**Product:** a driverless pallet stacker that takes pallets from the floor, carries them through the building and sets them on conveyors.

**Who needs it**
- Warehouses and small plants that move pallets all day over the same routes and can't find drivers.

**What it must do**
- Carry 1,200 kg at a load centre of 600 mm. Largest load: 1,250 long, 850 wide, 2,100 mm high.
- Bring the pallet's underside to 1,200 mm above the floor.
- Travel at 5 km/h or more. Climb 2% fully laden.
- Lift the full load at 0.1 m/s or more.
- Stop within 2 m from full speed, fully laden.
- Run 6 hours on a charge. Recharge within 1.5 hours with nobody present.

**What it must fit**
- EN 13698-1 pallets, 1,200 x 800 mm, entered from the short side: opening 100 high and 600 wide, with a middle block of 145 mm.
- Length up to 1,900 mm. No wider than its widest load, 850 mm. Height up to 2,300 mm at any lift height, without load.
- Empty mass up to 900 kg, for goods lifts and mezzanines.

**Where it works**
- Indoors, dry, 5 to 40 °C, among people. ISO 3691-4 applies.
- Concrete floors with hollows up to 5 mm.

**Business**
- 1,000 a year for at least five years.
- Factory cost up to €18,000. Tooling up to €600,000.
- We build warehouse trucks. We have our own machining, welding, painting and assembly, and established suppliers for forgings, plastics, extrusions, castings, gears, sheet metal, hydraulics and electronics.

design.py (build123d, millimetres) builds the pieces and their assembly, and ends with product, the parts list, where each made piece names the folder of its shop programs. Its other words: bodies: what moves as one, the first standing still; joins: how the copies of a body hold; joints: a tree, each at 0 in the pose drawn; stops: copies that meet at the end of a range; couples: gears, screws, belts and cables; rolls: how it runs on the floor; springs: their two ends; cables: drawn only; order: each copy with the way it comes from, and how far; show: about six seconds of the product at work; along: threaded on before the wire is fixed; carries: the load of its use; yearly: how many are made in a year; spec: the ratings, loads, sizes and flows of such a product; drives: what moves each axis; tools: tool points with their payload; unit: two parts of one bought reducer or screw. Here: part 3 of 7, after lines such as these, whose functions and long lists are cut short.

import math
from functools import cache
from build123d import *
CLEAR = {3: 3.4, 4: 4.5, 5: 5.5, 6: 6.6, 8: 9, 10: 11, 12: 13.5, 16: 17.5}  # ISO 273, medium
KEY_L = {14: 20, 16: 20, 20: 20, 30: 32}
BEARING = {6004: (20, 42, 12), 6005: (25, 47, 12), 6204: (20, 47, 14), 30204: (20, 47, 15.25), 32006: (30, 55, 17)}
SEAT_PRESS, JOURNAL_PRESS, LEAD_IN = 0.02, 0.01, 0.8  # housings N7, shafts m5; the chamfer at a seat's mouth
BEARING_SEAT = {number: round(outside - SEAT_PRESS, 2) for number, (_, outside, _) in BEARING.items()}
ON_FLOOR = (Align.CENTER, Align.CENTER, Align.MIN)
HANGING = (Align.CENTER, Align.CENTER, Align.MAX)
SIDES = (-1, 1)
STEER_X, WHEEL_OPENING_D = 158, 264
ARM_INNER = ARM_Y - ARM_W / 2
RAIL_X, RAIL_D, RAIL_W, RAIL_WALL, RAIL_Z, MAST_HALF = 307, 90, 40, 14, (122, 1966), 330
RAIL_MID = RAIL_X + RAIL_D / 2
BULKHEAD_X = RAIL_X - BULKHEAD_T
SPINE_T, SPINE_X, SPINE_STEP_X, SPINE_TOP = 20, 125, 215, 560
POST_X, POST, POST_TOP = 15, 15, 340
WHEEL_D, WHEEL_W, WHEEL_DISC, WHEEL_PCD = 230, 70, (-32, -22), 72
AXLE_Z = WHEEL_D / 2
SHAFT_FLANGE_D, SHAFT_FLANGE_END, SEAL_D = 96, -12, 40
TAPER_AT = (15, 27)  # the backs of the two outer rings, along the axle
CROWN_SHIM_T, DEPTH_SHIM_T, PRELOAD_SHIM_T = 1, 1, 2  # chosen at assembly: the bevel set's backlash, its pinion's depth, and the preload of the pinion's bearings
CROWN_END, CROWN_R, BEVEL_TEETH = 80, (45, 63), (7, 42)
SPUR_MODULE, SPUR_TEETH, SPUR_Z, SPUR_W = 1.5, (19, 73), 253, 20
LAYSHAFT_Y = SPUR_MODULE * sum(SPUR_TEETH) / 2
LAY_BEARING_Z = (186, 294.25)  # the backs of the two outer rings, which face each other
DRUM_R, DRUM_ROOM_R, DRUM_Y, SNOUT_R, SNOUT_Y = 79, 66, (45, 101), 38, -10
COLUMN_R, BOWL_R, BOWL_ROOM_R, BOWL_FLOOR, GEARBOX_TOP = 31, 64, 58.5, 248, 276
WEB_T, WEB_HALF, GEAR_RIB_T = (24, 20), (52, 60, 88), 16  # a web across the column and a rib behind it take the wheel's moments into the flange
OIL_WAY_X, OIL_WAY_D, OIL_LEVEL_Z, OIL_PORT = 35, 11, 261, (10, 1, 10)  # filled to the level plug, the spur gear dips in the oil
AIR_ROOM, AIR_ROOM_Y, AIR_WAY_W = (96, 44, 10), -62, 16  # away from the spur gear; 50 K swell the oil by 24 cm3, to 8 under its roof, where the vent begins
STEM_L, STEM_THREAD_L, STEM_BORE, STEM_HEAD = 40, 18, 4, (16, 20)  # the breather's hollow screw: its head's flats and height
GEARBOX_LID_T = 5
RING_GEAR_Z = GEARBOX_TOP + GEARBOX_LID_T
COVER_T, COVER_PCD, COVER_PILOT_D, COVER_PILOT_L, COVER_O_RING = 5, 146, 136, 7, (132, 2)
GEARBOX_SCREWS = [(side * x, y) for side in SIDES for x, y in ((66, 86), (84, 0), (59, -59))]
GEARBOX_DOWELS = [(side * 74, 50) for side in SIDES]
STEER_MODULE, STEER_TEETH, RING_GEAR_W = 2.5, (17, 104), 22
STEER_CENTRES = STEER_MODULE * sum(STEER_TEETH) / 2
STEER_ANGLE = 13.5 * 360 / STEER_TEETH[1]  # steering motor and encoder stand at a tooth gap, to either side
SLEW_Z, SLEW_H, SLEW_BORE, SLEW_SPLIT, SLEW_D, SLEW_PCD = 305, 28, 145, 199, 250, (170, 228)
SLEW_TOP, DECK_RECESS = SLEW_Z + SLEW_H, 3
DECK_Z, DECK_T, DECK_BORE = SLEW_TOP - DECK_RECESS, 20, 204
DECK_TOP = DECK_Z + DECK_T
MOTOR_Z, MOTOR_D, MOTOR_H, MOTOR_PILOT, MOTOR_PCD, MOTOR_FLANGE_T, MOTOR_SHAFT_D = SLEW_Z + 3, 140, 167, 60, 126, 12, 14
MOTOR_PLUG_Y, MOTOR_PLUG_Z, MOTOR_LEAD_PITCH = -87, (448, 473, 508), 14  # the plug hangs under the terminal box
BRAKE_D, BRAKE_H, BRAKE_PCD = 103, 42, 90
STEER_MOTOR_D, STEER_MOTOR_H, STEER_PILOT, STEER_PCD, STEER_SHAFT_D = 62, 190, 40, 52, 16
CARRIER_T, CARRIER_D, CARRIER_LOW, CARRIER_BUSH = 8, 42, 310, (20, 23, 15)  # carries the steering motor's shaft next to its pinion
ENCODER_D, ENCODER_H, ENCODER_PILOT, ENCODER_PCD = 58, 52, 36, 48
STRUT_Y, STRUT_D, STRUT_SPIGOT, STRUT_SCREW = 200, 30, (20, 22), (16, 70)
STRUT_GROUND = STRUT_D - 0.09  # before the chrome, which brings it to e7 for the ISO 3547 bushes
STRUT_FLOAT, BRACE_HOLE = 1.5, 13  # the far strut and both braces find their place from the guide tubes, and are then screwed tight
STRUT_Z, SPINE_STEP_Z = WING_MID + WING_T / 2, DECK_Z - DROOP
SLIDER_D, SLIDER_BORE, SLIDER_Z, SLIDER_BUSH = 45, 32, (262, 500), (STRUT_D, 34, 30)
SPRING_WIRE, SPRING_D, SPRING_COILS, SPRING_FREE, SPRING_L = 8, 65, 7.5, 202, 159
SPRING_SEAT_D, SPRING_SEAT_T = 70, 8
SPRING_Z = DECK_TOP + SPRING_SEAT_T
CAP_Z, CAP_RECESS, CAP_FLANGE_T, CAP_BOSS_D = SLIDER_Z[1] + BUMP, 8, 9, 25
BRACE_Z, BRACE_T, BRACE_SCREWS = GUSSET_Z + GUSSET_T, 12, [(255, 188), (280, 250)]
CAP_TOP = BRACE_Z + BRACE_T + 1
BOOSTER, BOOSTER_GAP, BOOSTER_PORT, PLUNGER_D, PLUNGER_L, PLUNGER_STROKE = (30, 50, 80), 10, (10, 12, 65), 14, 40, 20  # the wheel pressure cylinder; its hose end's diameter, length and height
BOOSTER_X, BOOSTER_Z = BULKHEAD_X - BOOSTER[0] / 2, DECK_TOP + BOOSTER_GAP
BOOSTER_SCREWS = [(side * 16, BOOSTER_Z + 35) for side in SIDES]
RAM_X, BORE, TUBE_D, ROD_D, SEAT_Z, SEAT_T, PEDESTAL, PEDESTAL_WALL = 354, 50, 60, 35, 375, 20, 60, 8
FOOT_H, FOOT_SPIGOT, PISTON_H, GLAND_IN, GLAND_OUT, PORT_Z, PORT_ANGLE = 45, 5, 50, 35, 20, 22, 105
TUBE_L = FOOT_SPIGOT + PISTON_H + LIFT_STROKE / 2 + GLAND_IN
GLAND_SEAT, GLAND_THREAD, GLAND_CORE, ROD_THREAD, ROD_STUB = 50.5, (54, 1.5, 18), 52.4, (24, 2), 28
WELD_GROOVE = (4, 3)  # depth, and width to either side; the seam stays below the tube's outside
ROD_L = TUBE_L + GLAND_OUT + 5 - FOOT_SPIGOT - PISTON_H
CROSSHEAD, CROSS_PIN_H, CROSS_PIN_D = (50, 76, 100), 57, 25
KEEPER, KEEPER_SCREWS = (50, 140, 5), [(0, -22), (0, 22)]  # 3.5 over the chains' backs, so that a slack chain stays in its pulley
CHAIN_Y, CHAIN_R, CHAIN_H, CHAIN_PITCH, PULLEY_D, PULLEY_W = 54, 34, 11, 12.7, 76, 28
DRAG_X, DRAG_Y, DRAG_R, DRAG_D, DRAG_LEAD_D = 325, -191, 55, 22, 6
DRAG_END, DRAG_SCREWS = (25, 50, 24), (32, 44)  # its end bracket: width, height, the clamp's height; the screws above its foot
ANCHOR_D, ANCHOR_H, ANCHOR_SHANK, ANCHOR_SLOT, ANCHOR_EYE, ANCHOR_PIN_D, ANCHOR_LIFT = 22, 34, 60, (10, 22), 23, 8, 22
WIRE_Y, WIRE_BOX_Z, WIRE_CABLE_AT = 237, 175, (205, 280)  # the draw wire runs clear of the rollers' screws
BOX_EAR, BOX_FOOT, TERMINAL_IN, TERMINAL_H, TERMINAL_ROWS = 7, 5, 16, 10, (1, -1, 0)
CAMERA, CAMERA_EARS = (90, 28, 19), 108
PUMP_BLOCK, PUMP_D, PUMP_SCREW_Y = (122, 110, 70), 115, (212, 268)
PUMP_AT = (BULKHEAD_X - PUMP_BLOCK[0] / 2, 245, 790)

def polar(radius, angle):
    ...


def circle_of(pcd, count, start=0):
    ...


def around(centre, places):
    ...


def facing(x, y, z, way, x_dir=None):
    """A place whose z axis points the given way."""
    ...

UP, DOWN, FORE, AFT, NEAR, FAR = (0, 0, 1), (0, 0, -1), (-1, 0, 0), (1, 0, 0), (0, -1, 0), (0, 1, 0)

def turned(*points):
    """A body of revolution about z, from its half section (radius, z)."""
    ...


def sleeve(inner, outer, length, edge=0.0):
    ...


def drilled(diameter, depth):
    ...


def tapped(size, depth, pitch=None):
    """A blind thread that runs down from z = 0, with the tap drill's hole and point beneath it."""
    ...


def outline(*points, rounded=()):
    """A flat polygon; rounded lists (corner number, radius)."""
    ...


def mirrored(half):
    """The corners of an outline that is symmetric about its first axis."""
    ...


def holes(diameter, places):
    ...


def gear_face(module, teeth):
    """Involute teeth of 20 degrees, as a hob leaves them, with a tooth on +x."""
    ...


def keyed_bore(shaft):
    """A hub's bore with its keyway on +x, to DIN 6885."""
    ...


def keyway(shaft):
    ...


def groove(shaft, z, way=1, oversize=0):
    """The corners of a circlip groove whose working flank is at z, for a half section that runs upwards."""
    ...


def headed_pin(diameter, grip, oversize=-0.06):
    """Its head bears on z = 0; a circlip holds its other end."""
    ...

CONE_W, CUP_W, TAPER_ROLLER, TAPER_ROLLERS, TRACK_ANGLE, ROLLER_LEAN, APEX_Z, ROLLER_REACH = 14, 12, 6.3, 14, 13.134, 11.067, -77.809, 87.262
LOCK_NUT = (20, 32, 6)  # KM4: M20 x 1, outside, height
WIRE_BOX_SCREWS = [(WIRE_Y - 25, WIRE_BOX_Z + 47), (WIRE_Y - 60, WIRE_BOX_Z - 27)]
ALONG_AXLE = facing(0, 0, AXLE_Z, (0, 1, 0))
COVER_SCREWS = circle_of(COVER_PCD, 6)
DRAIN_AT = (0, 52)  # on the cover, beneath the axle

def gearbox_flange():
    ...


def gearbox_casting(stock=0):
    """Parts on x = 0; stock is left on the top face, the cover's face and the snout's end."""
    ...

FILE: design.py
def gearbox_room(prints=0):
    """What the core leaves hollow; with prints, the core itself."""
    with BuildPart() as room:
        with Locations(ALONG_AXLE):
            add(turned((0, SNOUT_Y - 1 - prints), (22, SNOUT_Y - 1 - prints), (22, DRUM_Y[0] - 3), (DRUM_ROOM_R - 3, DRUM_Y[0]), (DRUM_ROOM_R, DRUM_Y[0] + 3),
                       (DRUM_ROOM_R, DRUM_Y[1] + 1 + prints), (0, DRUM_Y[1] + 1 + prints)))
        with Locations((0, LAYSHAFT_Y, 0)):
            add(turned((0, AXLE_Z + 55), (20.5, AXLE_Z + 55), (20.5, BOWL_FLOOR - 2), (BOWL_ROOM_R - 3, BOWL_FLOOR), (BOWL_ROOM_R, BOWL_FLOOR + 3),
                       (BOWL_ROOM_R, GEARBOX_TOP + 1 + prints), (0, GEARBOX_TOP + 1 + prints)))
        add(turned((0, BOWL_FLOOR - 1), (17, BOWL_FLOOR), (20, BOWL_FLOOR + 3), (20, GEARBOX_TOP + 1 + prints), (0, GEARBOX_TOP + 1 + prints)))
    return room.part


SEAL_SEAT, SHOULDER_BORE = (62, 8), 49
COLUMN_RELIEF, COLUMN_SEAT_TOP = 48, LAY_BEARING_Z[0] + 14  # the lower outer ring drops freely down to its seat
LEVEL_PORT = facing(WEB_HALF[2], LAYSHAFT_Y, OIL_LEVEL_Z, AFT)
SLEW_INNER_SCREWS, SLEW_OUTER_SCREWS = (circle_of(pcd, 8, 22.5) for pcd in SLEW_PCD)
VENT_AT = SLEW_INNER_SCREWS[5]  # over the far end of the air room
OIL_WAY_LOW = AXLE_Z + 50


def make_gear_housing():
    """The oil way joins the spur gears' bowl to the drum beneath, past the pinion's bearing. The air room lies above the cold oil, and drains into the motor pinion's well."""
    seat, pilot, face, seal = BEARING_SEAT[32006] / 2, COVER_PILOT_D / 2, DRUM_Y[1], SEAL_SEAT[0] / 2
    floor, step, cup = face - COVER_PILOT_L - 0.5, SNOUT_Y + SEAL_SEAT[1], BEARING_SEAT[30204] / 2
    size, pitch, depth = OIL_PORT
    with BuildPart() as housing:
        add(gearbox_casting())
        add(gearbox_room(), mode=Mode.SUBTRACT)
        with Locations(ALONG_AXLE):
            add(turned((0, SNOUT_Y), (seal + LEAD_IN, SNOUT_Y), (seal, SNOUT_Y + LEAD_IN), (seal, step), (seat + LEAD_IN, step), (seat, step + LEAD_IN), (seat, TAPER_AT[0]), (SHOULDER_BORE / 2, TAPER_AT[0]),
                       (SHOULDER_BORE / 2, TAPER_AT[1]), (seat, TAPER_AT[1]), (seat, DRUM_Y[0] - 3 - LEAD_IN), (seat + LEAD_IN, DRUM_Y[0] - 3), (seat + 4, DRUM_Y[0] - 3), (seat + 4, floor),
                       (pilot, floor), (pilot, face - LEAD_IN), (pilot + LEAD_IN, face), (0, face)), mode=Mode.SUBTRACT)
        with Locations(*[ALONG_AXLE * Pos(x, y, face) for x, y in COVER_SCREWS]):
            add(tapped(5, 13), mode=Mode.SUBTRACT)
        with Locations((0, LAYSHAFT_Y, 0)):
            add(turned((0, LAY_BEARING_Z[0]), (cup, LAY_BEARING_Z[0]), (cup, COLUMN_SEAT_TOP - 0.5), (COLUMN_RELIEF / 2, COLUMN_SEAT_TOP), (COLUMN_RELIEF / 2, SPUR_Z), (0, SPUR_Z)), mode=Mode.SUBTRACT)
        with Locations((OIL_WAY_X, LAYSHAFT_Y, OIL_WAY_LOW)):
            Cylinder(OIL_WAY_D / 2, SPUR_Z - OIL_WAY_LOW, align=ON_FLOOR, mode=Mode.SUBTRACT)
        with BuildSketch(Plane.XY.offset(GEARBOX_TOP)):
            with Locations((0, AIR_ROOM_Y)):
                SlotOverall(*AIR_ROOM[:2])
                Rectangle(AIR_WAY_W, -AIR_ROOM_Y, align=(Align.CENTER, Align.MIN))
        extrude(amount=-AIR_ROOM[2], mode=Mode.SUBTRACT)
        with Locations(LEVEL_PORT):
            Cylinder(size / 2, depth, align=HANGING, mode=Mode.SUBTRACT)
            Cylinder((size - pitch) / 2, WEB_HALF[2] - BOWL_ROOM_R + 1, align=HANGING, mode=Mode.SUBTRACT)
        with Locations(*[(x, y, GEARBOX_TOP) for x, y in (*GEARBOX_SCREWS, *GEARBOX_DOWELS)]):
            Cylinder(8 / 2, 20, align=HANGING, mode=Mode.SUBTRACT)
    return housing.part


def make_gearbox_lid():
    """Closes the bowl under the ring gear's teeth; both its faces go together with flange sealant."""
    with BuildPart() as lid:
        with BuildSketch():
            add(gearbox_flange())
            for diameter, places in ((PINION_PASS, [(0, 0)]), (50, [(0, LAYSHAFT_Y)]), (CLEAR[8], [*GEARBOX_SCREWS, *GEARBOX_DOWELS, VENT_AT])):
                add(holes(diameter, places), mode=Mode.SUBTRACT)
        extrude(amount=GEARBOX_LID_T)
    return lid.part


COVER_GROOVE = (-5.2, -2.5)


def make_gearbox_cover():
    """Its joint face lies on z = 0; the O-ring on its pilot is squeezed by a fifth."""
    pilot, floor, (low, high) = COVER_PILOT_D / 2 - 0.03, COVER_PILOT_D / 2 - 0.8 * COVER_O_RING[1], COVER_GROOVE
    with BuildPart() as cover:
        add(turned((0, -COVER_PILOT_L), (pilot - 0.5, -COVER_PILOT_L), (pilot, 0.5 - COVER_PILOT_L), (pilot, low), (floor, low), (floor, high), (pilot, high), (pilot, 0),
                   (DRUM_R, 0), (DRUM_R, COVER_T - 1), (DRUM_R - 1, COVER_T), (0, COVER_T)))
        with BuildSketch():
            add(holes(CLEAR[5], COVER_SCREWS))
            add(holes(10, [DRAIN_AT]))
        extrude(amount=COVER_PILOT_L + 1, both=True, mode=Mode.SUBTRACT)
    return cover.part


WHEEL_KEY_AT = CROWN_END - 2 - KEY_L[30] / 2


def make_wheel_shaft():
    """z as y in the drive unit."""
    r, cone, end = (BEARING[32006][0] + JOURNAL_PRESS) / 2, TAPER_AT[0] - BEARING[32006][2], CROWN_END - 0.5
    flange, disc = SHAFT_FLANGE_D / 2, WHEEL_DISC[1]
    with BuildPart() as shaft:
        add(turned((0, disc - 8), (19, disc - 8), (19.97, disc - 7), (19.97, disc), (flange - 1, disc), (flange, disc + 1), (flange, SHAFT_FLANGE_END - 1), (flange - 1, SHAFT_FLANGE_END),
                   (SEAL_D / 2, SHAFT_FLANGE_END), (SEAL_D / 2, cone - 1), (SEAL_D / 2 - 0.5, cone), (r, cone), (r, end - 0.8), (r - 0.8, end), (0, end)))
        with Locations(*[(x, y, disc) for x, y in circle_of(WHEEL_PCD, 5)]):
            Cylinder(8 / 2, 12, align=ON_FLOOR, mode=Mode.SUBTRACT)
        with Locations((0, 0, end)):
            add(tapped(10, 20), mode=Mode.SUBTRACT)
        with Locations((0, 0, WHEEL_KEY_AT)):
            add(keyway(30), mode=Mode.SUBTRACT)
    return shaft.part


def make_bearing_spacer():
    """Between the two cones; its length, chosen at assembly, sets their preload."""
    return sleeve(30.3, 36, TAPER_AT[1] - TAPER_AT[0], 0.4)


def make_end_washer():
    return sleeve(CLEAR[10], 40, 5, 0.5)


def make_drive_wheel_rim():
    half = WHEEL_W / 2
    with BuildPart() as rim:
        add(turned((20, WHEEL_DISC[0]), (80, WHEEL_DISC[0]), (84, -half), (95, -half), (95, half), (87, half), (85, WHEEL_DISC[1] + 4), (81, WHEEL_DISC[1]), (20, WHEEL_DISC[1])))
        with BuildSketch(Plane.XY.offset(-half)):
            add(holes(CLEAR[8], circle_of(WHEEL_PCD, 5)))
        extrude(amount=20, mode=Mode.SUBTRACT)
    return rim.part


def make_drive_tyre():
    half = WHEEL_W / 2
    return turned((95, -half), (AXLE_Z - 4, 1 - half), (AXLE_Z, 5 - half), (AXLE_Z, half - 5), (AXLE_Z - 4, half - 1), (95, half))


BEVEL_SLOPE = BEVEL_TEETH[0] / BEVEL_TEETH[1]


def make_crown_wheel():
    """Drawn to its pitch cone, with the tooth gaps under it"""
    back, (inner, outer) = TAPER_AT[1] + BEARING[32006][2] + CROWN_SHIM_T, CROWN_R
    face = lambda r: LAYSHAFT_Y - r * BEVEL_SLOPE - 0.2
    with BuildPart() as crown:
        add(turned((0, back), (20, back), (20, back + 3), (outer - 2, back + 4), (outer, back + 6), (outer, face(outer)), (inner, face(inner)), (inner - 2, back + 12), (28, back + 12), (26, CROWN_END), (0, CROWN_END)))
        with BuildSketch(Plane.XY.offset(face(outer) - 2)):
            with PolarLocations((inner + outer) / 2, BEVEL_TEETH[1]):
                Rectangle(26, 3.4, rotation=30)
        extrude(amount=8, mode=Mode.SUBTRACT)
        with BuildSketch(Plane.XY.offset(back)):
            add(keyed_bore(30))
        extrude(amount=CROWN_END - back, mode=Mode.SUBTRACT)
    return crown.part


CONE_SPAN = (LAY_BEARING_Z[0] + BEARING[30204][2], LAY_BEARING_Z[1] - BEARING[30204][2])  # between the backs of the two cones
LAY_KEY_AT, LAY_SHOULDER_Z, LAY_NUT_Z = SPUR_Z + 2 + KEY_L[20] / 2, CONE_SPAN[0] - CONE_W - DEPTH_SHIM_T, CONE_SPAN[1] + CONE_W
LAY_TOP = LAY_NUT_Z + LOCK_NUT[2] + 1

def make_bevel_pinion():
    """With its shaft; z from the floor. Drawn to its pitch cone"""
    low, high = (AXLE_Z + r for r in CROWN_R)
    r, thread = (BEARING[30204][0] + JOURNAL_PRESS) / 2, LOCK_NUT[0] / 2
    with BuildPart() as pinion:
        add(turned((0, low), (CROWN_R[0] * BEVEL_SLOPE, low), (CROWN_R[1] * BEVEL_SLOPE, high), (10.5, high + 2), (13, high + 3), (13, LAY_SHOULDER_Z), (r, LAY_SHOULDER_Z),
                   (r, LAY_NUT_Z - 3), (thread - 0.8, LAY_NUT_Z - 3), (thread - 0.8, LAY_NUT_Z - 1), (thread, LAY_NUT_Z - 1), (thread, LAY_TOP - 0.5), (thread - 0.5, LAY_TOP), (0, LAY_TOP)))
        with BuildSketch(Plane.XY.offset(low)):
            with PolarLocations(9.5, BEVEL_TEETH[0]):
                Rectangle(7, 3.2)
        extrude(amount=high - low, mode=Mode.SUBTRACT)
        with Locations((0, 0, LAY_KEY_AT)):
            add(keyway(20), mode=Mode.SUBTRACT)
    return pinion.part


def make_gear_spacer():
    return sleeve(20.5, 26, SPUR_Z - CONE_SPAN[0], 0.4)


def gear(module, teeth, width, shaft, hub=None):
    with BuildPart() as wheel:
        extrude(gear_face(module, teeth), width)
        if hub:
            Cylinder(hub[0] / 2, hub[1], align=ON_FLOOR)
        with BuildSketch():
            add(keyed_bore(shaft))
        extrude(amount=60, mode=Mode.SUBTRACT)
    return wheel.part


SPUR_HUB = (32, CONE_SPAN[1] - SPUR_Z - PRELOAD_SHIM_T)
PINION_W = 24


def make_spur_gear():
    return gear(SPUR_MODULE, SPUR_TEETH[1], SPUR_W, 20, SPUR_HUB)


def make_motor_pinion():
    return gear(SPUR_MODULE, SPUR_TEETH[0], PINION_W, MOTOR_SHAFT_D)


def make_steering_pinion():
    return gear(STEER_MODULE, STEER_TEETH[0], PINION_W, STEER_SHAFT_D)


ENCODER_HUB, ENCODER_GEAR_W, ENCODER_GEAR_Z, ENCODER_PIN_D, ENCODER_PIN_Z = (26, 42), 14, RING_GEAR_Z + 4, 3, 34


def make_encoder_pinion():
    """A spring pin through hub and shaft drives and holds it."""
    top, hub = ENCODER_HUB[1], ENCODER_HUB[0] / 2
    with BuildPart() as pinion:
        extrude(gear_face(STEER_MODULE, STEER_TEETH[0]), ENCODER_GEAR_W)
        Cylinder(hub, top, align=ON_FLOOR)
        Cylinder(10 / 2, top, align=ON_FLOOR, mode=Mode.SUBTRACT)
        with Locations(facing(0, 0, ENCODER_PIN_Z, AFT)):
            Cylinder(ENCODER_PIN_D / 2, 2 * hub + 2, mode=Mode.SUBTRACT)
    return pinion.part


RING_SCREWS = [at for at in SLEW_INNER_SCREWS if at != VENT_AT]
MOTOR_SCREWS = circle_of(MOTOR_PCD, 4, 45)
SINK_D, SINK_H, PINION_PASS, PILOT_DEPTH, NUT_ROOM_D = 15, 9, 44, 6, 41


def ring_gear_steps():
    """The ring gear's upper side in section: the slewing ring's seat and spigot, then the motor's pilot."""
    seat, top, hub, spigot, pilot = SLEW_Z - RING_GEAR_Z, MOTOR_Z - RING_GEAR_Z, SLEW_SPLIT / 2 - 2, SLEW_BORE / 2 - 0.03, MOTOR_PILOT / 2
    return [(hub, RING_GEAR_W), (hub, seat), (spigot, seat), (spigot, top - 0.5), (spigot - 0.5, top), (pilot + 0.5, top), (pilot, top - 0.5), (pilot, top - PILOT_DEPTH), (PINION_PASS / 2, top - PILOT_DEPTH)]


def make_ring_gear():
    """The steering gear, which carries the motor and the pinion's upper bearing; its joint face lies on z = 0. The motor goes on with flange sealant."""
    seat, spigot = SLEW_Z - RING_GEAR_Z, MOTOR_Z - RING_GEAR_Z
    cup, depth, room = BEARING_SEAT[30204] / 2, LAY_BEARING_Z[1] - RING_GEAR_Z, LAY_TOP + 1 - RING_GEAR_Z
    with BuildPart() as ring:
        extrude(gear_face(STEER_MODULE, STEER_TEETH[1]), RING_GEAR_W)
        add(turned((0, 0), (SLEW_SPLIT / 2 - 2, 0), *ring_gear_steps()[1:5], (0, spigot)))
        add(turned((0, 0), (PINION_PASS / 2, 0), *ring_gear_steps()[:4:-1], (0, spigot)), mode=Mode.SUBTRACT)
        with Locations((0, LAYSHAFT_Y)):
            add(turned((0, 0), (cup + LEAD_IN, 0), (cup, LEAD_IN), (cup, depth), (NUT_ROOM_D / 2, depth), (NUT_ROOM_D / 2, room), (0, room)), mode=Mode.SUBTRACT)
        with Locations(*GEARBOX_SCREWS):
            Cylinder(CLEAR[8] / 2, spigot, align=ON_FLOOR, mode=Mode.SUBTRACT)
        with Locations(*[(x, y, seat - SINK_H) for x, y in GEARBOX_SCREWS]):
            Cylinder(SINK_D / 2, SINK_H, align=ON_FLOOR, mode=Mode.SUBTRACT)
        with Locations(*GEARBOX_DOWELS):
            Cylinder(8 / 2, spigot, align=ON_FLOOR, mode=Mode.SUBTRACT)
        with Locations(*[(x, y, seat) for x, y in RING_SCREWS]):
            add(tapped(8, 15), mode=Mode.SUBTRACT)
        with Locations(VENT_AT):
            Cylinder(8 / 2, seat, align=ON_FLOOR, mode=Mode.SUBTRACT)
        with Locations(*[(x, y, spigot) for x, y in MOTOR_SCREWS]):
            add(tapped(6, 15), mode=Mode.SUBTRACT)
    return ring.part


def breather_stem_section():
    """Its head is turned to the hexagon's corners."""
    (flats, height), (size, pitch, depth), bore = STEM_HEAD, OIL_PORT, STEM_BORE / 2
    corner, core, floor = flats / math.sqrt(3), (size - pitch) / 2, height - depth - 3 * pitch
    return [(bore, -STEM_L), (3.2, -STEM_L), (4, 0.8 - STEM_L), (4, 0), (flats / 2, 0), (corner, 0.8), (corner, height - 0.8), (flats / 2, height), (size / 2, height), (size / 2, height - depth),
            (core, height - depth), (core, floor), (bore, floor - (core - bore) * math.tan(math.radians(31)))]


def make_breather_stem():
    """A hollow screw, the eighth of the slewing ring's: it leads the gearbox's air up through ring gear and slewing ring to the breather. Its head bears on z = 0."""
    with BuildPart() as stem:
        add(turned(*breather_stem_section()))
        with BuildSketch():
            RegularPolygon(STEM_HEAD[0] / 2, 6, major_radius=False)
        extrude(amount=STEM_L, both=True, mode=Mode.INTERSECT)
    return stem.part


def slewing_race(play):
    """The inner ring's outside, with the ball track as a ridge"""
    r = SLEW_SPLIT / 2 + play
    return [(r, 0), (r, SLEW_H / 2 - 6 - play), (r + 6 + play, SLEW_H / 2), (r, SLEW_H / 2 + 6 + play), (r, SLEW_H)]


def make_slewing_inner():
    with BuildPart() as ring:
        add(turned((SLEW_BORE / 2, SLEW_H), (SLEW_BORE / 2, 0), *slewing_race(0)))
        extrude(holes(CLEAR[8], SLEW_INNER_SCREWS), SLEW_H, mode=Mode.SUBTRACT)
    return ring.part


def make_slewing_outer():
    with BuildPart() as ring:
        add(turned((SLEW_D / 2, SLEW_H), (SLEW_D / 2, 0), *slewing_race(0.05)))
        extrude(holes(8, SLEW_OUTER_SCREWS), SLEW_H, mode=Mode.SUBTRACT)
    return ring.part


STEER_MOTOR_AT, ENCODER_AT = polar(STEER_CENTRES, STEER_ANGLE), polar(STEER_CENTRES, -STEER_ANGLE)
STEER_MOTOR_SCREWS, ENCODER_SCREWS = circle_of(STEER_PCD, 4, STEER_ANGLE + 45), circle_of(ENCODER_PCD, 3, -STEER_ANGLE)
RECESS_D, SLIDER_HOLE = SLEW_D + 0.06, SLIDER_D + 0.4
DECK_TOOLING = [(-45, side * 145) for side in SIDES]  # hold the deck on the mill's table, and take the hoist's eyes


def make_deck():
    """The recess beneath it centres the slewing ring, and so sets both steering meshes; the guide tubes lie in its two notches."""
    ear, step, back = STRUT_Y + 2, SPINE_STEP_X - STEER_X - 4, BULKHEAD_X - STEER_X - 3
    front, waist, recess = POST_X + POST / 2 + 4.5 - STEER_X, ARM_INNER - SPINE_T - 3, RECESS_D / 2
    with BuildPart() as deck:
        with BuildSketch():
            add(outline(*mirrored([(front, 30), (-112, 100), (-step, ear), (step, ear), (step, waist), (back, waist)]), rounded=[(k, 12) for k in (0, 1, 2, 3, 8, 9, 10, 11)]))
            Circle(DECK_BORE / 2, mode=Mode.SUBTRACT)
            for diameter, places in ((CARRIER_D, [STEER_MOTOR_AT]), (ENCODER_PILOT, [ENCODER_AT]), (CLEAR[8], SLEW_OUTER_SCREWS + DECK_TOOLING), (SLIDER_HOLE, [(0, side * STRUT_Y) for side in SIDES]),
                                     (CLEAR[5], around(STEER_MOTOR_AT, STEER_MOTOR_SCREWS)), (CLEAR[4], around(ENCODER_AT, ENCODER_SCREWS))):
                add(holes(diameter, places), mode=Mode.SUBTRACT)
        extrude(amount=DECK_T)
        add(turned((0, 0), (recess + LEAD_IN, 0), (recess, LEAD_IN), (recess, DECK_RECESS), (0, DECK_RECESS)), mode=Mode.SUBTRACT)
    return deck.part


def make_guide_tube():
    """The seats of its bushes are bored after it is welded to the deck, in one set-up with the other tube's. Its top end is the upper stop."""
    length, (_, outside, bush), r = SLIDER_Z[1] - SLIDER_Z[0], SLIDER_BUSH, SLIDER_D / 2
    seat = (outside - SEAT_PRESS) / 2
    end = [(SLIDER_BORE / 2, bush), (seat, bush), (seat, LEAD_IN), (seat + LEAD_IN, 0), (r, 0)]
    return turned(*end, *[(a, length - b) for a, b in reversed(end)])


def make_spring_seat():
    """Welded on the deck, it also closes the notch round the guide tube."""
    with BuildPart() as seat:
        with BuildSketch():
            Circle(SPRING_SEAT_D / 2)
            Circle(SLIDER_HOLE / 2, mode=Mode.SUBTRACT)
        extrude(amount=SPRING_SEAT_T)
    return seat.part


STRUT_L = CAP_Z + CAP_RECESS - STRUT_Z
STRUT_THREADS = ((10, 26), (STRUT_SCREW[0], 44))  # below and above: size, depth


def strut_body(play):
    """Its shoulder stands on z = 0, the wing; play is that of its spigot, to each side."""
    r, spigot, drop = STRUT_GROUND / 2, STRUT_SPIGOT[0] / 2 - play, STRUT_SPIGOT[1]
    with BuildPart() as strut:
        add(turned((0, -drop), (spigot - 1, -drop), (spigot, 1 - drop), (spigot, 0), (r - 0.5, 0), (r, 0.5), (r, STRUT_L - 3), (r - 1, STRUT_L), (0, STRUT_L)))
        for place, thread in zip((facing(0, 0, -drop, DOWN), facing(0, 0, STRUT_L, UP)), STRUT_THREADS):
            with Locations(place):
                add(tapped(*thread), mode=Mode.SUBTRACT)
    return strut.part


def make_strut():
    return strut_body(0.01)


def make_floating_strut():
    return strut_body(STRUT_FLOAT)


def make_spring_cap():
    """Its stop face lies on z = 0. Its screw is long enough to catch the strut before the spring bears, and draws it down."""
    seat, top, bore = SPRING_Z + SPRING_L - CAP_Z, CAP_TOP - CAP_Z, CLEAR[STRUT_SCREW[0]] / 2
    recess, spigot, flange, boss = STRUT_D / 2 + 0.03, SPRING_D / 2 - SPRING_WIRE - 0.5, SPRING_D / 2 + 0.5, CAP_BOSS_D / 2 - 0.02
    return turned((recess + 0.5, 0), (spigot - 1, 0), (spigot, 1), (spigot, seat), (flange, seat), (flange, seat + CAP_FLANGE_T - 1), (flange - 1, seat + CAP_FLANGE_T), (boss, seat + CAP_FLANGE_T),
                  (boss, top - 0.5), (boss - 0.5, top), (bore, top), (bore, CAP_RECESS), (recess, CAP_RECESS), (recess, 0.5))


def make_drive_spring():
    return sleeve(SPRING_D - 2 * SPRING_WIRE, SPRING_D, SPRING_L)


def make_strut_brace():
    """Steadies a strut's top from the gusset; the near one is the far one turned over."""
    front, inner, back, outer = STEER_X - 24, ARM_INNER + 3, BULKHEAD_X - 2, BRACE_SCREWS[1][1] + 15
    with BuildPart() as brace:
        with BuildSketch():
            add(outline((front, STRUT_Y - 22), (SPINE_STEP_X, inner), (back, inner), (back, outer), (back - 30, outer), (front, STRUT_Y + 20), rounded=[(0, 16), (2, 8), (3, 8), (4, 20), (5, 16)]))
            add(holes(CAP_BOSS_D, [(STEER_X, STRUT_Y)]), mode=Mode.SUBTRACT)
            add(holes(BRACE_HOLE, BRACE_SCREWS), mode=Mode.SUBTRACT)
        extrude(amount=BRACE_T)
    return brace.part


def make_pressure_cylinder():
    """Block cylinder with its hose end; its underside lies on z = 0, its back on the bulkhead."""
    (depth, width, _), (port, length, height) = BOOSTER, BOOSTER_PORT
    with BuildPart() as block:
        Box(*BOOSTER, align=ON_FLOOR)
        with Locations(facing(-4, width / 2, height, FAR)):
            Cylinder(port / 2, length, align=ON_FLOOR)
        Cylinder(PLUNGER_D / 2 + 0.03, PLUNGER_L - BOOSTER_GAP + PLUNGER_STROKE / 2, align=ON_FLOOR, mode=Mode.SUBTRACT)
        with Locations(*[facing(depth / 2, y, z - BOOSTER_Z, AFT) for y, z in BOOSTER_SCREWS]):
            Cylinder(8 / 2, 18, align=HANGING, mode=Mode.SUBTRACT)
    return block.part


def make_pressure_plunger():
    """It only stands on the deck, over the slewing ring, and so doesn't guide it."""
    r = PLUNGER_D / 2
    return turned((0, 0), (r - 2, 0), (r, 1), (r, PLUNGER_L), (0, PLUNGER_L))


def make_pinion_carrier():
    """Its flange lies on z = 0, the deck's top; the steering motor stands on it."""
    low, (shaft, outside, length), r = CARRIER_LOW - DECK_TOP, CARRIER_BUSH, CARRIER_D / 2 - 0.02
    seat, bore, pilot, floor = (outside - SEAT_PRESS) / 2, shaft / 2 + 0.5, STEER_PILOT / 2, CARRIER_T - 4.5
    with BuildPart() as carrier:
        add(turned((seat + 0.5, low), (r - 1, low), (r, low + 1), (r, 0), (STEER_MOTOR_D / 2, 0), (STEER_MOTOR_D / 2, CARRIER_T), (pilot + 0.5, CARRIER_T), (pilot, CARRIER_T - 0.5), (pilot, floor),
                   (bore, floor), (bore, low + length), (seat, low + length), (seat, low + 0.5)))
        extrude(holes(CLEAR[5], STEER_MOTOR_SCREWS), CARRIER_T, mode=Mode.SUBTRACT)
    return carrier.part


BRAKE_SCREWS, SPEED_ENCODER_SCREWS = circle_of(BRAKE_PCD, 3, 90), circle_of(66, 2)
MOTOR_BEARING_Z = (6, MOTOR_H - 18)
PINION_Z, STEER_PINION_Z, STEER_MOTOR_Z = SPUR_Z - 1, RING_GEAR_Z + 3, DECK_TOP + CARRIER_T
FLUTE_D, MOTOR_PLUG = 12, (62, 24)


def make_motor_housing():
    """Frame, end shields and terminal box; its flange lies on z = 0. Its screws are reached from above, down four flutes."""
    r, seat = MOTOR_D / 2, BEARING[6204][1] / 2
    low, top = (z - MOTOR_Z for z in MOTOR_PLUG_Z[1:])
    with BuildPart() as motor:
        add(turned((10.1, -4), (MOTOR_PILOT / 2 - 0.03, -4), (MOTOR_PILOT / 2 - 0.03, 0), (r, 0), (r, 20), (r - 2, 20), (r - 2, MOTOR_H - 20), (r, MOTOR_H - 20), (r, MOTOR_H), (10.1, MOTOR_H),
                   (10.1, MOTOR_H - 3), (seat, MOTOR_H - 3), (seat, MOTOR_H - 18), (r - 6, MOTOR_H - 18), (r - 6, 20), (seat, 20), (seat, 5), (10.1, 5)))
        with BuildSketch():
            add(holes(FLUTE_D + 5, MOTOR_SCREWS))
            Circle(r - 3, mode=Mode.INTERSECT)
        extrude(amount=MOTOR_H)
        with BuildSketch(Plane.XY.offset(MOTOR_FLANGE_T)):
            with PolarLocations(MOTOR_PCD / 2 + 5, 4, 45):
                SlotCenterToCenter(10, FLUTE_D)
        extrude(amount=MOTOR_H, mode=Mode.SUBTRACT)
        extrude(holes(CLEAR[6], MOTOR_SCREWS), MOTOR_FLANGE_T, mode=Mode.SUBTRACT)
        with Locations(*[(x, y, MOTOR_H) for x, y in BRAKE_SCREWS]):
            Cylinder(5 / 2, 12, align=HANGING, mode=Mode.SUBTRACT)
        with BuildSketch(Plane.XY.offset(low)):
            with Locations((0, MOTOR_PLUG_Y + 7)):
                RectangleRounded(MOTOR_PLUG[0] + 4, MOTOR_PLUG[1] + 18, 6)
        extrude(amount=top - low)
    return motor.part


def make_motor_plug():
    """Keyed and latched; it hangs from z = 0."""
    with BuildPart() as plug:
        with BuildSketch():
            RectangleRounded(*MOTOR_PLUG, 5)
        extrude(amount=MOTOR_PLUG_Z[0] - MOTOR_PLUG_Z[1])
    return plug.part


def make_motor_stator():
    r = MOTOR_D / 2 - 6
    with BuildPart() as stator:
        add(turned((44, 24), (r - 6, 24), (r - 6, 42), (r, 42), (r, MOTOR_H - 40), (r - 6, MOTOR_H - 40), (r - 6, MOTOR_H - 22), (44, MOTOR_H - 22), (44, MOTOR_H - 40), (39, MOTOR_H - 40), (39, 42), (44, 42)))
        extrude(holes(FLUTE_D + 5.4, MOTOR_SCREWS), MOTOR_H, mode=Mode.SUBTRACT)
    return stator.part


def make_motor_bearing():
    bore, outside, width = BEARING[6204]
    return sleeve(bore + 0.1, outside, width, 0.5)


BRAKE_KEY_AT = MOTOR_H + 2 + KEY_L[MOTOR_SHAFT_D] / 2


def make_motor_rotor():
    r, low = MOTOR_SHAFT_D / 2, PINION_Z - MOTOR_Z
    with BuildPart() as rotor:
        add(turned((0, low - 2.5), (r, low - 2.5), *groove(MOTOR_SHAFT_D, low, -1), (r, low + PINION_W), (10, low + PINION_W), (10, 20.1), (13, 20.1), (13, 38), (38.6, 38), (38.6, MOTOR_H - 36), (13, MOTOR_H - 36),
                   (13, MOTOR_H - 18.1), (10, MOTOR_H - 18.1), (10, MOTOR_H + 1), (r, MOTOR_H + 1), (r, MOTOR_H + BRAKE_H + 16), (0, MOTOR_H + BRAKE_H + 16)))
        with Locations((0, 0, low + PINION_W / 2), (0, 0, BRAKE_KEY_AT)):
            add(keyway(MOTOR_SHAFT_D), mode=Mode.SUBTRACT)
    return rotor.part


def make_brake_magnet():
    """Friction flange, armature and magnet; the disc turns between the first two."""
    r = BRAKE_D / 2
    with BuildPart() as brake:
        add(turned((16, 0), (r, 0), (r, BRAKE_H), (10, BRAKE_H), (10, 25), (16, 25), (16, 13.1), (39.5, 13.1), (39.5, 4.9), (16, 4.9)))
        extrude(holes(CLEAR[5], BRAKE_SCREWS), BRAKE_H, mode=Mode.SUBTRACT)
        with Locations(*[(x, y, BRAKE_H) for x, y in SPEED_ENCODER_SCREWS]):
            Cylinder(4 / 2, 10, align=HANGING, mode=Mode.SUBTRACT)
    return brake.part


def make_brake_disc():
    with BuildPart() as disc:
        add(turned((0, 1), (14, 1), (14, 5), (38.5, 5), (38.5, 13), (14, 13), (14, 23), (0, 23)))
        with BuildSketch():
            add(keyed_bore(MOTOR_SHAFT_D))
        extrude(amount=25, mode=Mode.SUBTRACT)
    return disc.part


HUB_D, HUB_SET_Z, HUB_SET_WAY = 24, 9, (*polar(1, 135), 0)
HUB_SET = facing(0, 0, HUB_SET_Z, HUB_SET_WAY, UP)


def make_speed_encoder():
    with BuildPart() as encoder:
        with BuildSketch():
            SlotOverall(78, 14)
            add(holes(CLEAR[4], SPEED_ENCODER_SCREWS), mode=Mode.SUBTRACT)
        extrude(amount=3)
        Cylinder(27, 22, align=ON_FLOOR)
        Cylinder(HUB_D / 2 + 0.1, 18, align=ON_FLOOR, mode=Mode.SUBTRACT)
        with Locations(HUB_SET):
            Cylinder(2.5, 30, align=ON_FLOOR, mode=Mode.SUBTRACT)  # for the key of the hub's set screw
    return encoder.part


def make_speed_encoder_hub():
    with BuildPart() as hub:
        with Locations((0, 0, 1)):
            add(sleeve(MOTOR_SHAFT_D + 0.02, HUB_D, 15))
        with Locations(HUB_SET):
            Cylinder(4 / 2, HUB_D, align=ON_FLOOR, mode=Mode.SUBTRACT)
    return hub.part


def make_steering_motor():
    """Reducer and motor; its flange lies on z = 0."""
    r, pilot = STEER_MOTOR_D / 2, STEER_PILOT / 2 - 0.03
    with BuildPart() as motor:
        add(turned((10.05, -4), (pilot, -4), (pilot, 0), (r, 0), (r, 78), (r - 2, 80), (r - 2, 84), (r, 86), (r, STEER_MOTOR_H - 20), (r - 4, STEER_MOTOR_H - 18), (r - 4, STEER_MOTOR_H), (0, STEER_MOTOR_H),
                   (0, 30.1), (14.1, 30.1), (14.1, 23.9), (10.05, 23.9)))
        with Locations(*STEER_MOTOR_SCREWS):
            Cylinder(5 / 2, 13, align=ON_FLOOR, mode=Mode.SUBTRACT)
    return motor.part


def make_steering_motor_shaft():
    r, low = STEER_SHAFT_D / 2, STEER_PINION_Z - STEER_MOTOR_Z
    with BuildPart() as shaft:
        add(turned((0, low - 3), (r, low - 3), *groove(STEER_SHAFT_D, low, -1), (r, low + PINION_W), (10, low + PINION_W), (10, 24), (14, 24), (14, 30), (0, 30)))
        with Locations((0, 0, low + PINION_W / 2)):
            add(keyway(STEER_SHAFT_D), mode=Mode.SUBTRACT)
    return shaft.part


def make_steering_encoder():
    r, pilot = ENCODER_D / 2, ENCODER_PILOT / 2 - 0.03
    with BuildPart() as encoder:
        add(turned((5.05, -10), (pilot, -10), (pilot, 0), (r, 0), (r, ENCODER_H - 2), (r - 2, ENCODER_H), (7, ENCODER_H), (7, ENCODER_H + 12), (0, ENCODER_H + 12), (0, 20.1), (9.1, 20.1), (9.1, 15.9), (5.05, 15.9)))
        with Locations(*ENCODER_SCREWS):
            Cylinder(4 / 2, 12, align=ON_FLOOR, mode=Mode.SUBTRACT)
    return encoder.part


def make_steering_encoder_shaft():
    with BuildPart() as shaft:
        add(turned((0, -42), (4.5, -42), (5, -41.5), (5, 16), (9, 16), (9, 20), (0, 20)))
        with Locations(facing(0, 0, ENCODER_GEAR_Z + ENCODER_PIN_Z - DECK_TOP, AFT)):
            Cylinder(ENCODER_PIN_D / 2, 12, mode=Mode.SUBTRACT)
    return shaft.part


# ================================================================ lift cylinder and chains
PORT_THREAD, PORT_FACE_D, PORT_FACE_X, FITTING_L = (16, 1.5, 14), 28, 26, 48  # M16 x 1.5 port with its spot face, to ISO 9974-1
PORT_SEAL = (16.7, 24, 1.5)


def make_cylinder_foot():
    """The recess in its top lets the oil under a piston that stands on it."""
    r, bore, top = TUBE_D / 2, BORE / 2 - 0.05, FOOT_H + FOOT_SPIGOT
    with BuildPart() as foot:
        add(turned((0, -12), (9, -12), (10, -11), (10, 0), (r - 1, 0), (r, 1), (r, FOOT_H - WELD_GROOVE[1]), (r - WELD_GROOVE[0], FOOT_H), (bore, FOOT_H), (bore, top - 1), (bore - 1, top),
                   (21, top), (21, top - 2), (5, top - 2), (5, PORT_Z - 5), (0, PORT_Z - 8)))
        size, pitch, depth = PORT_THREAD
        with Locations(facing(PORT_FACE_X, 0, PORT_Z, AFT)):
            Cylinder(PORT_FACE_D / 2, r - PORT_FACE_X, align=ON_FLOOR, mode=Mode.SUBTRACT)
            Cylinder(size / 2, depth, align=HANGING, mode=Mode.SUBTRACT)
            add(drilled(size - pitch, PORT_FACE_X - 2), mode=Mode.SUBTRACT)
    return foot.part


def make_cylinder_tube():
    """Honed tube, bored and threaded for the gland. Two cones, of 18 and 14 degrees, lead the seals in, and no hole crosses their way."""
    size, _, length = GLAND_THREAD
    r, thread_end = TUBE_D / 2, TUBE_L - length - 4
    return turned((BORE / 2, 0), (r - WELD_GROOVE[0], 0), (r, WELD_GROOVE[1]), (r, TUBE_L), (size / 2, TUBE_L), (size / 2, thread_end), (GLAND_CORE / 2, thread_end), (GLAND_SEAT / 2, thread_end - 3),
                  (GLAND_SEAT / 2, TUBE_L - GLAND_IN), (BORE / 2, TUBE_L - GLAND_IN - 1))


AIR_GROOVE, VENT_D, VENT_Z = (3, ROD_D / 2 + 1.5), 2.5, 2.5  # the room above the piston breathes along the rod and out through the gland's collar
ROD_SEAL, GLAND_O_RING, PISTON_SEAL, GUIDE_RING = (45, 7), (45, 3), (40, 7), (47, 10)
GLAND_O_RING_Z, PISTON_SEAL_Z, GUIDE_RING_Z = -31, 7, 22
SPANNER_HOLE, SPANNER_HOLES = (4, 5), circle_of(52, 2, 90)


def make_gland():
    """Its shoulder lies on z = 0, the tube's end; the wiper holds the seal in its seat, and two pin holes take the spanner."""
    size, _, length = GLAND_THREAD
    rod, pilot, floor, seat = ROD_D / 2 + 0.05, GLAND_SEAT / 2 - 0.03, GLAND_O_RING[0] / 2 + 0.25, GLAND_OUT - 2 * ROD_SEAL[1] - 0.2
    with BuildPart() as gland:
        add(turned((rod, -GLAND_IN), (pilot - 0.5, -GLAND_IN), (pilot, 1 - GLAND_IN), (pilot, GLAND_O_RING_Z), (floor, GLAND_O_RING_Z), (floor, GLAND_O_RING_Z + 4), (pilot, GLAND_O_RING_Z + 4), (pilot, -length),
                   (size / 2 - 1, -length), (size / 2, 1 - length), (size / 2, -4), (size / 2 - 1.2, -4), (size / 2 - 1.2, 0), (TUBE_D / 2, 0), (TUBE_D / 2, GLAND_OUT - 0.5), (TUBE_D / 2 - 0.5, GLAND_OUT),
                   (ROD_SEAL[0] / 2 + 0.4, GLAND_OUT), (ROD_SEAL[0] / 2, GLAND_OUT - 1), (ROD_SEAL[0] / 2, seat), (rod, seat)))
        with Locations(*[(x, y, GLAND_OUT) for x, y in SPANNER_HOLES]):
            add(drilled(*SPANNER_HOLE), mode=Mode.SUBTRACT)
        with Locations((0, 0, seat)):
            Box(AIR_GROOVE[1], AIR_GROOVE[0], GLAND_IN + seat, align=(Align.MIN, Align.CENTER, Align.MAX), mode=Mode.SUBTRACT)
        with Locations(facing(0, 0, VENT_Z, AFT)):
            Cylinder(VENT_D / 2, TUBE_D, align=ON_FLOOR, mode=Mode.SUBTRACT)
    return gland.part


def make_piston():
    """Its thread is blind, so that no oil passes along it."""
    r = BORE / 2 - 0.08
    slot = lambda z, floor, width: [(r, z), (floor / 2, z), (floor / 2, z + width), (r, z + width)]
    with BuildPart() as piston:
        add(turned((0, 0), (r - 1, 0), (r, 1), *slot(PISTON_SEAL_Z, PISTON_SEAL[0], PISTON_SEAL[1] + 0.4), *slot(GUIDE_RING_Z, *GUIDE_RING), (r, PISTON_H - 1), (r - 1, PISTON_H), (0, PISTON_H)))
        with Locations((0, 0, PISTON_H)):
            add(tapped(ROD_THREAD[0], ROD_STUB + 2, ROD_THREAD[1]), mode=Mode.SUBTRACT)
    return piston.part


def make_guide_ring():
    with BuildPart() as ring:
        add(sleeve(GUIDE_RING[0], BORE - 0.06, GUIDE_RING[1] - 0.2))
        Box(BORE, 2, 2 * GUIDE_RING[1], align=(Align.MIN, Align.CENTER, Align.CENTER), mode=Mode.SUBTRACT)
    return ring.part


def make_rod():
    """Its lower shoulder lies on z = 0; both ends are alike."""
    r, thread = ROD_D / 2, ROD_THREAD[0] / 2
    end = [(0, ROD_STUB), (thread - 1.5, ROD_STUB), (thread, ROD_STUB - 1.5), (thread, 4), (thread - 1.5, 4), (thread - 1.5, 0), (r - 1, 0), (r, -3)]
    return turned(*[(a, -b) for a, b in end], *[(a, ROD_L + b) for a, b in reversed(end)])


PIN_SCREW = (6, 12)
PIN_MOUTH = facing(0, -CROSSHEAD[1] / 2, CROSS_PIN_H, NEAR)


def make_crosshead():
    with BuildPart() as block:
        Box(*CROSSHEAD, align=ON_FLOOR)
        with Locations(facing(0, 0, 0, DOWN)):
            add(tapped(ROD_THREAD[0], ROD_STUB + 2, ROD_THREAD[1]), mode=Mode.SUBTRACT)
        with Locations(PIN_MOUTH):
            Cylinder(CROSS_PIN_D / 2, CROSSHEAD[1], align=HANGING, mode=Mode.SUBTRACT)
            Cone(CROSS_PIN_D / 2, CROSS_PIN_D / 2 + LEAD_IN, LEAD_IN, align=HANGING, mode=Mode.SUBTRACT)
        with Locations(facing(0, 0, CROSS_PIN_H, AFT)):
            Cylinder(PIN_SCREW[0] / 2, CROSSHEAD[0], align=ON_FLOOR, mode=Mode.SUBTRACT)
        with Locations(*[(x, y, CROSSHEAD[2]) for x, y in KEEPER_SCREWS]):
            add(tapped(6, 14), mode=Mode.SUBTRACT)
    return block.part


def make_chain_keeper():
    with BuildPart() as keeper:
        with BuildSketch():
            RectangleRounded(*KEEPER[:2], 6)
            add(holes(CLEAR[6], KEEPER_SCREWS), mode=Mode.SUBTRACT)
        extrude(amount=KEEPER[2])
    return keeper.part


PIN_CLIP, PIN_GROUND = CHAIN_Y + PULLEY_W / 2 + 2, CROSS_PIN_D - 0.01  # h6, as the needles want it


def make_pulley_pin():
    """z as y in the truck; hardened and ground, for the needles run on it. It slides into the crosshead, where a set screw keeps it from turning."""
    r = PIN_GROUND / 2
    end = [*groove(CROSS_PIN_D, PIN_CLIP, oversize=PIN_GROUND - CROSS_PIN_D), (r, PIN_CLIP + 4), (r - 1, PIN_CLIP + 5), (0, PIN_CLIP + 5)]
    return turned(*[(a, -b) for a, b in reversed(end)], *end)


NEEDLE = (32, 26)  # HK2526
NEEDLE_Z = PULLEY_W / 2 - 0.2 - NEEDLE[1]
PULLEY_BORE, PULLEY_SHOULDER = NEEDLE[0] - 0.03, 27  # N7: the needles then have 0.03 to 0.05 of play on the pin


def make_chain_pulley():
    """Its bearing is pressed in to the shoulder, and ends just short of the thrust washer on the open side."""
    half, root, bore, shoulder = PULLEY_W / 2, CHAIN_R - CHAIN_H / 2, PULLEY_BORE / 2, NEEDLE_Z
    side = [(PULLEY_D / 2 - 0.5, half), (PULLEY_D / 2, half - 0.5), (PULLEY_D / 2, half - 3), (root, half - 3)]
    return turned((PULLEY_SHOULDER / 2, -half), (PULLEY_SHOULDER / 2, shoulder), (bore, shoulder), (bore, half - 0.5), (bore + 0.5, half), *side, *[(a, -b) for a, b in reversed(side)])


def make_drag_end():
    """End bracket of the energy chain, with the lead's clamp; its foot lies on z = 0, y up."""
    width, height, clamp = DRAG_END
    with BuildPart() as bracket:
        with BuildSketch():
            Rectangle(width, height, align=(Align.CENTER, Align.MIN))
            add(holes(CLEAR[5], [(0, y) for y in DRAG_SCREWS]), mode=Mode.SUBTRACT)
        extrude(amount=BOX_FOOT)
        Box(width, clamp, DRAG_X - RAIL_X + DRAG_D / 2, align=(Align.CENTER, Align.MIN, Align.MIN))
        with Locations(facing(0, 0, DRAG_X - RAIL_X, FAR)):
            Cylinder(DRAG_LEAD_D / 2 + 0.2, clamp, align=ON_FLOOR, mode=Mode.SUBTRACT)
    return bracket.part


def anchor_blank():
    """Its head stands on z = 0, the M12 shank hangs below."""
    r = ANCHOR_D / 2
    return turned((0, -ANCHOR_SHANK), (4.8, -ANCHOR_SHANK), (6, 1.2 - ANCHOR_SHANK), (6, -4), (4.8, -4), (4.8, 0), (r - 1, 0), (r, 1), (r, ANCHOR_H - 1), (r - 1, ANCHOR_H), (0, ANCHOR_H))


def make_chain_anchor():
    """The slot takes the chain's end."""
    with BuildPart() as anchor:
        add(anchor_blank())
        with Locations((0, 0, ANCHOR_H)):
            Box(ANCHOR_D, *ANCHOR_SLOT, align=HANGING, mode=Mode.SUBTRACT)
        with Locations(facing(0, 0, ANCHOR_EYE, (0, 1, 0))):
            Cylinder(ANCHOR_PIN_D / 2, ANCHOR_D, mode=Mode.SUBTRACT)
    return anchor.part


def make_anchor_pin():
    """Pressed into the anchor, so that the chain's eye turns on it."""
    return headed_pin(ANCHOR_PIN_D, ANCHOR_D, SEAT_PRESS)


END_LINKS = 7
CHAIN_PINS = [0, *(20 + k * CHAIN_PITCH for k in range(END_LINKS))]  # the end link is longer

def make_chain_end():
    """The straight links next to an anchor, from its pin upwards; the running length is among the cables."""
    with BuildPart() as chain:
        for k, (low, high) in enumerate(zip(CHAIN_PINS, CHAIN_PINS[1:])):
            for y, thickness in ((0, ANCHOR_SLOT[0] - 0.4),) if k % 2 == 0 else ((-7.2, 4.8), (7.2, 4.8)):
                with BuildSketch(Plane.XZ.offset(y - thickness / 2)):
                    with Locations((0, (low + high) / 2)):
                        SlotCenterToCenter(high - low, CHAIN_H, rotation=90)
                    if k == 0:
                        Circle(ANCHOR_PIN_D)
                extrude(amount=thickness)
        with Locations(*[facing(0, 0, z, (0, 1, 0)) for z in CHAIN_PINS[1:-1]]):
            Cylinder(2.2, 21)
        with Locations(facing(0, 0, 0, (0, 1, 0))):
            Cylinder(ANCHOR_PIN_D / 2 + 0.05, 21, mode=Mode.SUBTRACT)
    return chain.part


def make_burst_valve():
    """Its shoulder lies on z = 0, the bonded seal on the port's spot face."""
    with BuildPart() as valve:
        add(turned((3, -12), (8, -12), (8, 2), (9, 2), (9, FITTING_L), (3, FITTING_L)))
        for z in (0, FITTING_L - 18):
            with BuildSketch(Plane.XY.offset(z)):
                RegularPolygon(11, 6, major_radius=False)
                Circle(3, mode=Mode.SUBTRACT)
            extrude(amount=16)
    return valve.part


PUMP_FLANGE, PUMP_FLANGE_SCREWS, GEAR_PUMP, GEAR_PUMP_SCREWS = (110, 8), [(46 * a, 46 * b) for a in SIDES for b in SIDES], (60, 52, 66), [(-21, 0), (21, 0)]


def make_pump_block():
    """The power unit's manifold, with its lowering valve, relief valve, pressure sensor and outlet tee; its underside lies on z = 0."""
    length, width, height = PUMP_BLOCK
    with BuildPart() as block:
        Box(length, width, height, align=ON_FLOOR)
        for y, diameter, reach in ((-28, 36, 55), (12, 22, 28), (38, 20, 45)):
            with Locations(facing(-length / 2, y, height / 2, FORE)):
                Cylinder(diameter / 2, reach, align=ON_FLOOR)
        with Locations(facing(length / 2, -5, height / 2, AFT)):
            Cylinder(11, 36, align=ON_FLOOR)
        with Locations(*[facing(length / 2, y - PUMP_AT[1], height / 2, AFT) for y in PUMP_SCREW_Y]):
            Cylinder(10 / 2, 22, align=HANGING, mode=Mode.SUBTRACT)
        with Locations(*[facing(x, y, z, way) for x, y in PUMP_FLANGE_SCREWS for z, way in ((0, DOWN), (height, UP))]):
            Cylinder(6 / 2, 16, align=HANGING, mode=Mode.SUBTRACT)
        with Locations(*GEAR_PUMP_SCREWS):
            Cylinder(8 / 2, 18, align=ON_FLOOR, mode=Mode.SUBTRACT)
    return block.part


def pump_flange():
    with BuildSketch() as flange:
        RectangleRounded(PUMP_FLANGE[0], PUMP_FLANGE[0], 8)
        add(holes(CLEAR[6], PUMP_FLANGE_SCREWS), mode=Mode.SUBTRACT)
    return flange.sketch


def make_pump_motor():
    r = PUMP_D / 2
    with BuildPart() as motor:
        add(turned((0, 0), (r, 0), (r, 15), (r - 1.5, 15), (r - 1.5, 160), (r, 160), (r, 180), (r - 10, 190), (0, 190)))
        extrude(pump_flange(), PUMP_FLANGE[1])
        with Locations((-25, -20, 190), (-25, 20, 190)):
            Cylinder(8, 12, align=ON_FLOOR)
    return motor.part


TANK_H, TANK_WALL, TANK_LOBE, TANK_CAP_X = 217, 3, (110, 76, 20), -92  # the lobe's reach, its width, and its top under the flange


def tank_form(wall):
    r, (reach, width, drop) = PUMP_D / 2 - wall, TANK_LOBE
    with BuildPart() as form:
        add(turned((0, 0), (r, 0), (r, 12 - TANK_H), (r - 12 + wall, wall - TANK_H), (0, wall - TANK_H)))
        with BuildSketch(Plane.XY.offset(-drop - wall)):
            with Locations((-reach / 2, 0)):
                RectangleRounded(reach - 2 * wall, width - 2 * wall, 12 - wall)
        extrude(amount=drop + 2 * wall - TANK_H)
    return form.part


def make_oil_tank():
    """Hangs from z = 0, round the gear pump; the full stroke draws 1.2 l, and the strainer stays covered."""
    with BuildPart() as tank:
        add(tank_form(0))
        extrude(pump_flange(), -PUMP_FLANGE[1])
        with Locations((TANK_CAP_X, 0, -TANK_LOBE[2])):
            Cylinder(14, 18, align=ON_FLOOR)
        add(tank_form(TANK_WALL), mode=Mode.SUBTRACT)
    return tank.part


def make_gear_pump():
    """With its suction pipe and strainer."""
    with BuildPart() as pump:
        Box(*GEAR_PUMP, align=HANGING)
        Cylinder(7, 180, align=HANGING)
        with Locations((0, 0, -175)):
            Cylinder(13, 30, align=HANGING)
        extrude(holes(CLEAR[8], GEAR_PUMP_SCREWS), -GEAR_PUMP[2], mode=Mode.SUBTRACT)
    return pump.part


def make_height_encoder():
    """Draw-wire encoder; its foot lies on z = 0, x across the truck, y up, the wire leaves above the origin."""
    with BuildPart() as box:
        with BuildSketch():
            with Locations((-33, 10)):
                RectangleRounded(80, 92, 6)
            add(holes(CLEAR[5], [(y - WIRE_Y, z - WIRE_BOX_Z) for y, z in WIRE_BOX_SCREWS]), mode=Mode.SUBTRACT)
        extrude(amount=BOX_FOOT)
        with Locations((-21, 4, 0)):
            Box(56, 64, 50, align=ON_FLOOR)
        with Locations(facing(0, 36, RAIL_MID - RAIL_X, (0, 1, 0))):
            Cylinder(4, 14, align=ON_FLOOR)
    return box.part


# ================================================================ carriage: z = 0 on the forks' top face
CAMERA_SCREWS = [(side * CAMERA_EARS / 2, 0) for side in SIDES]
SENSOR_D, BARREL_L = 18, 42  # M18 x 1 barrel to IEC 60947-5-2
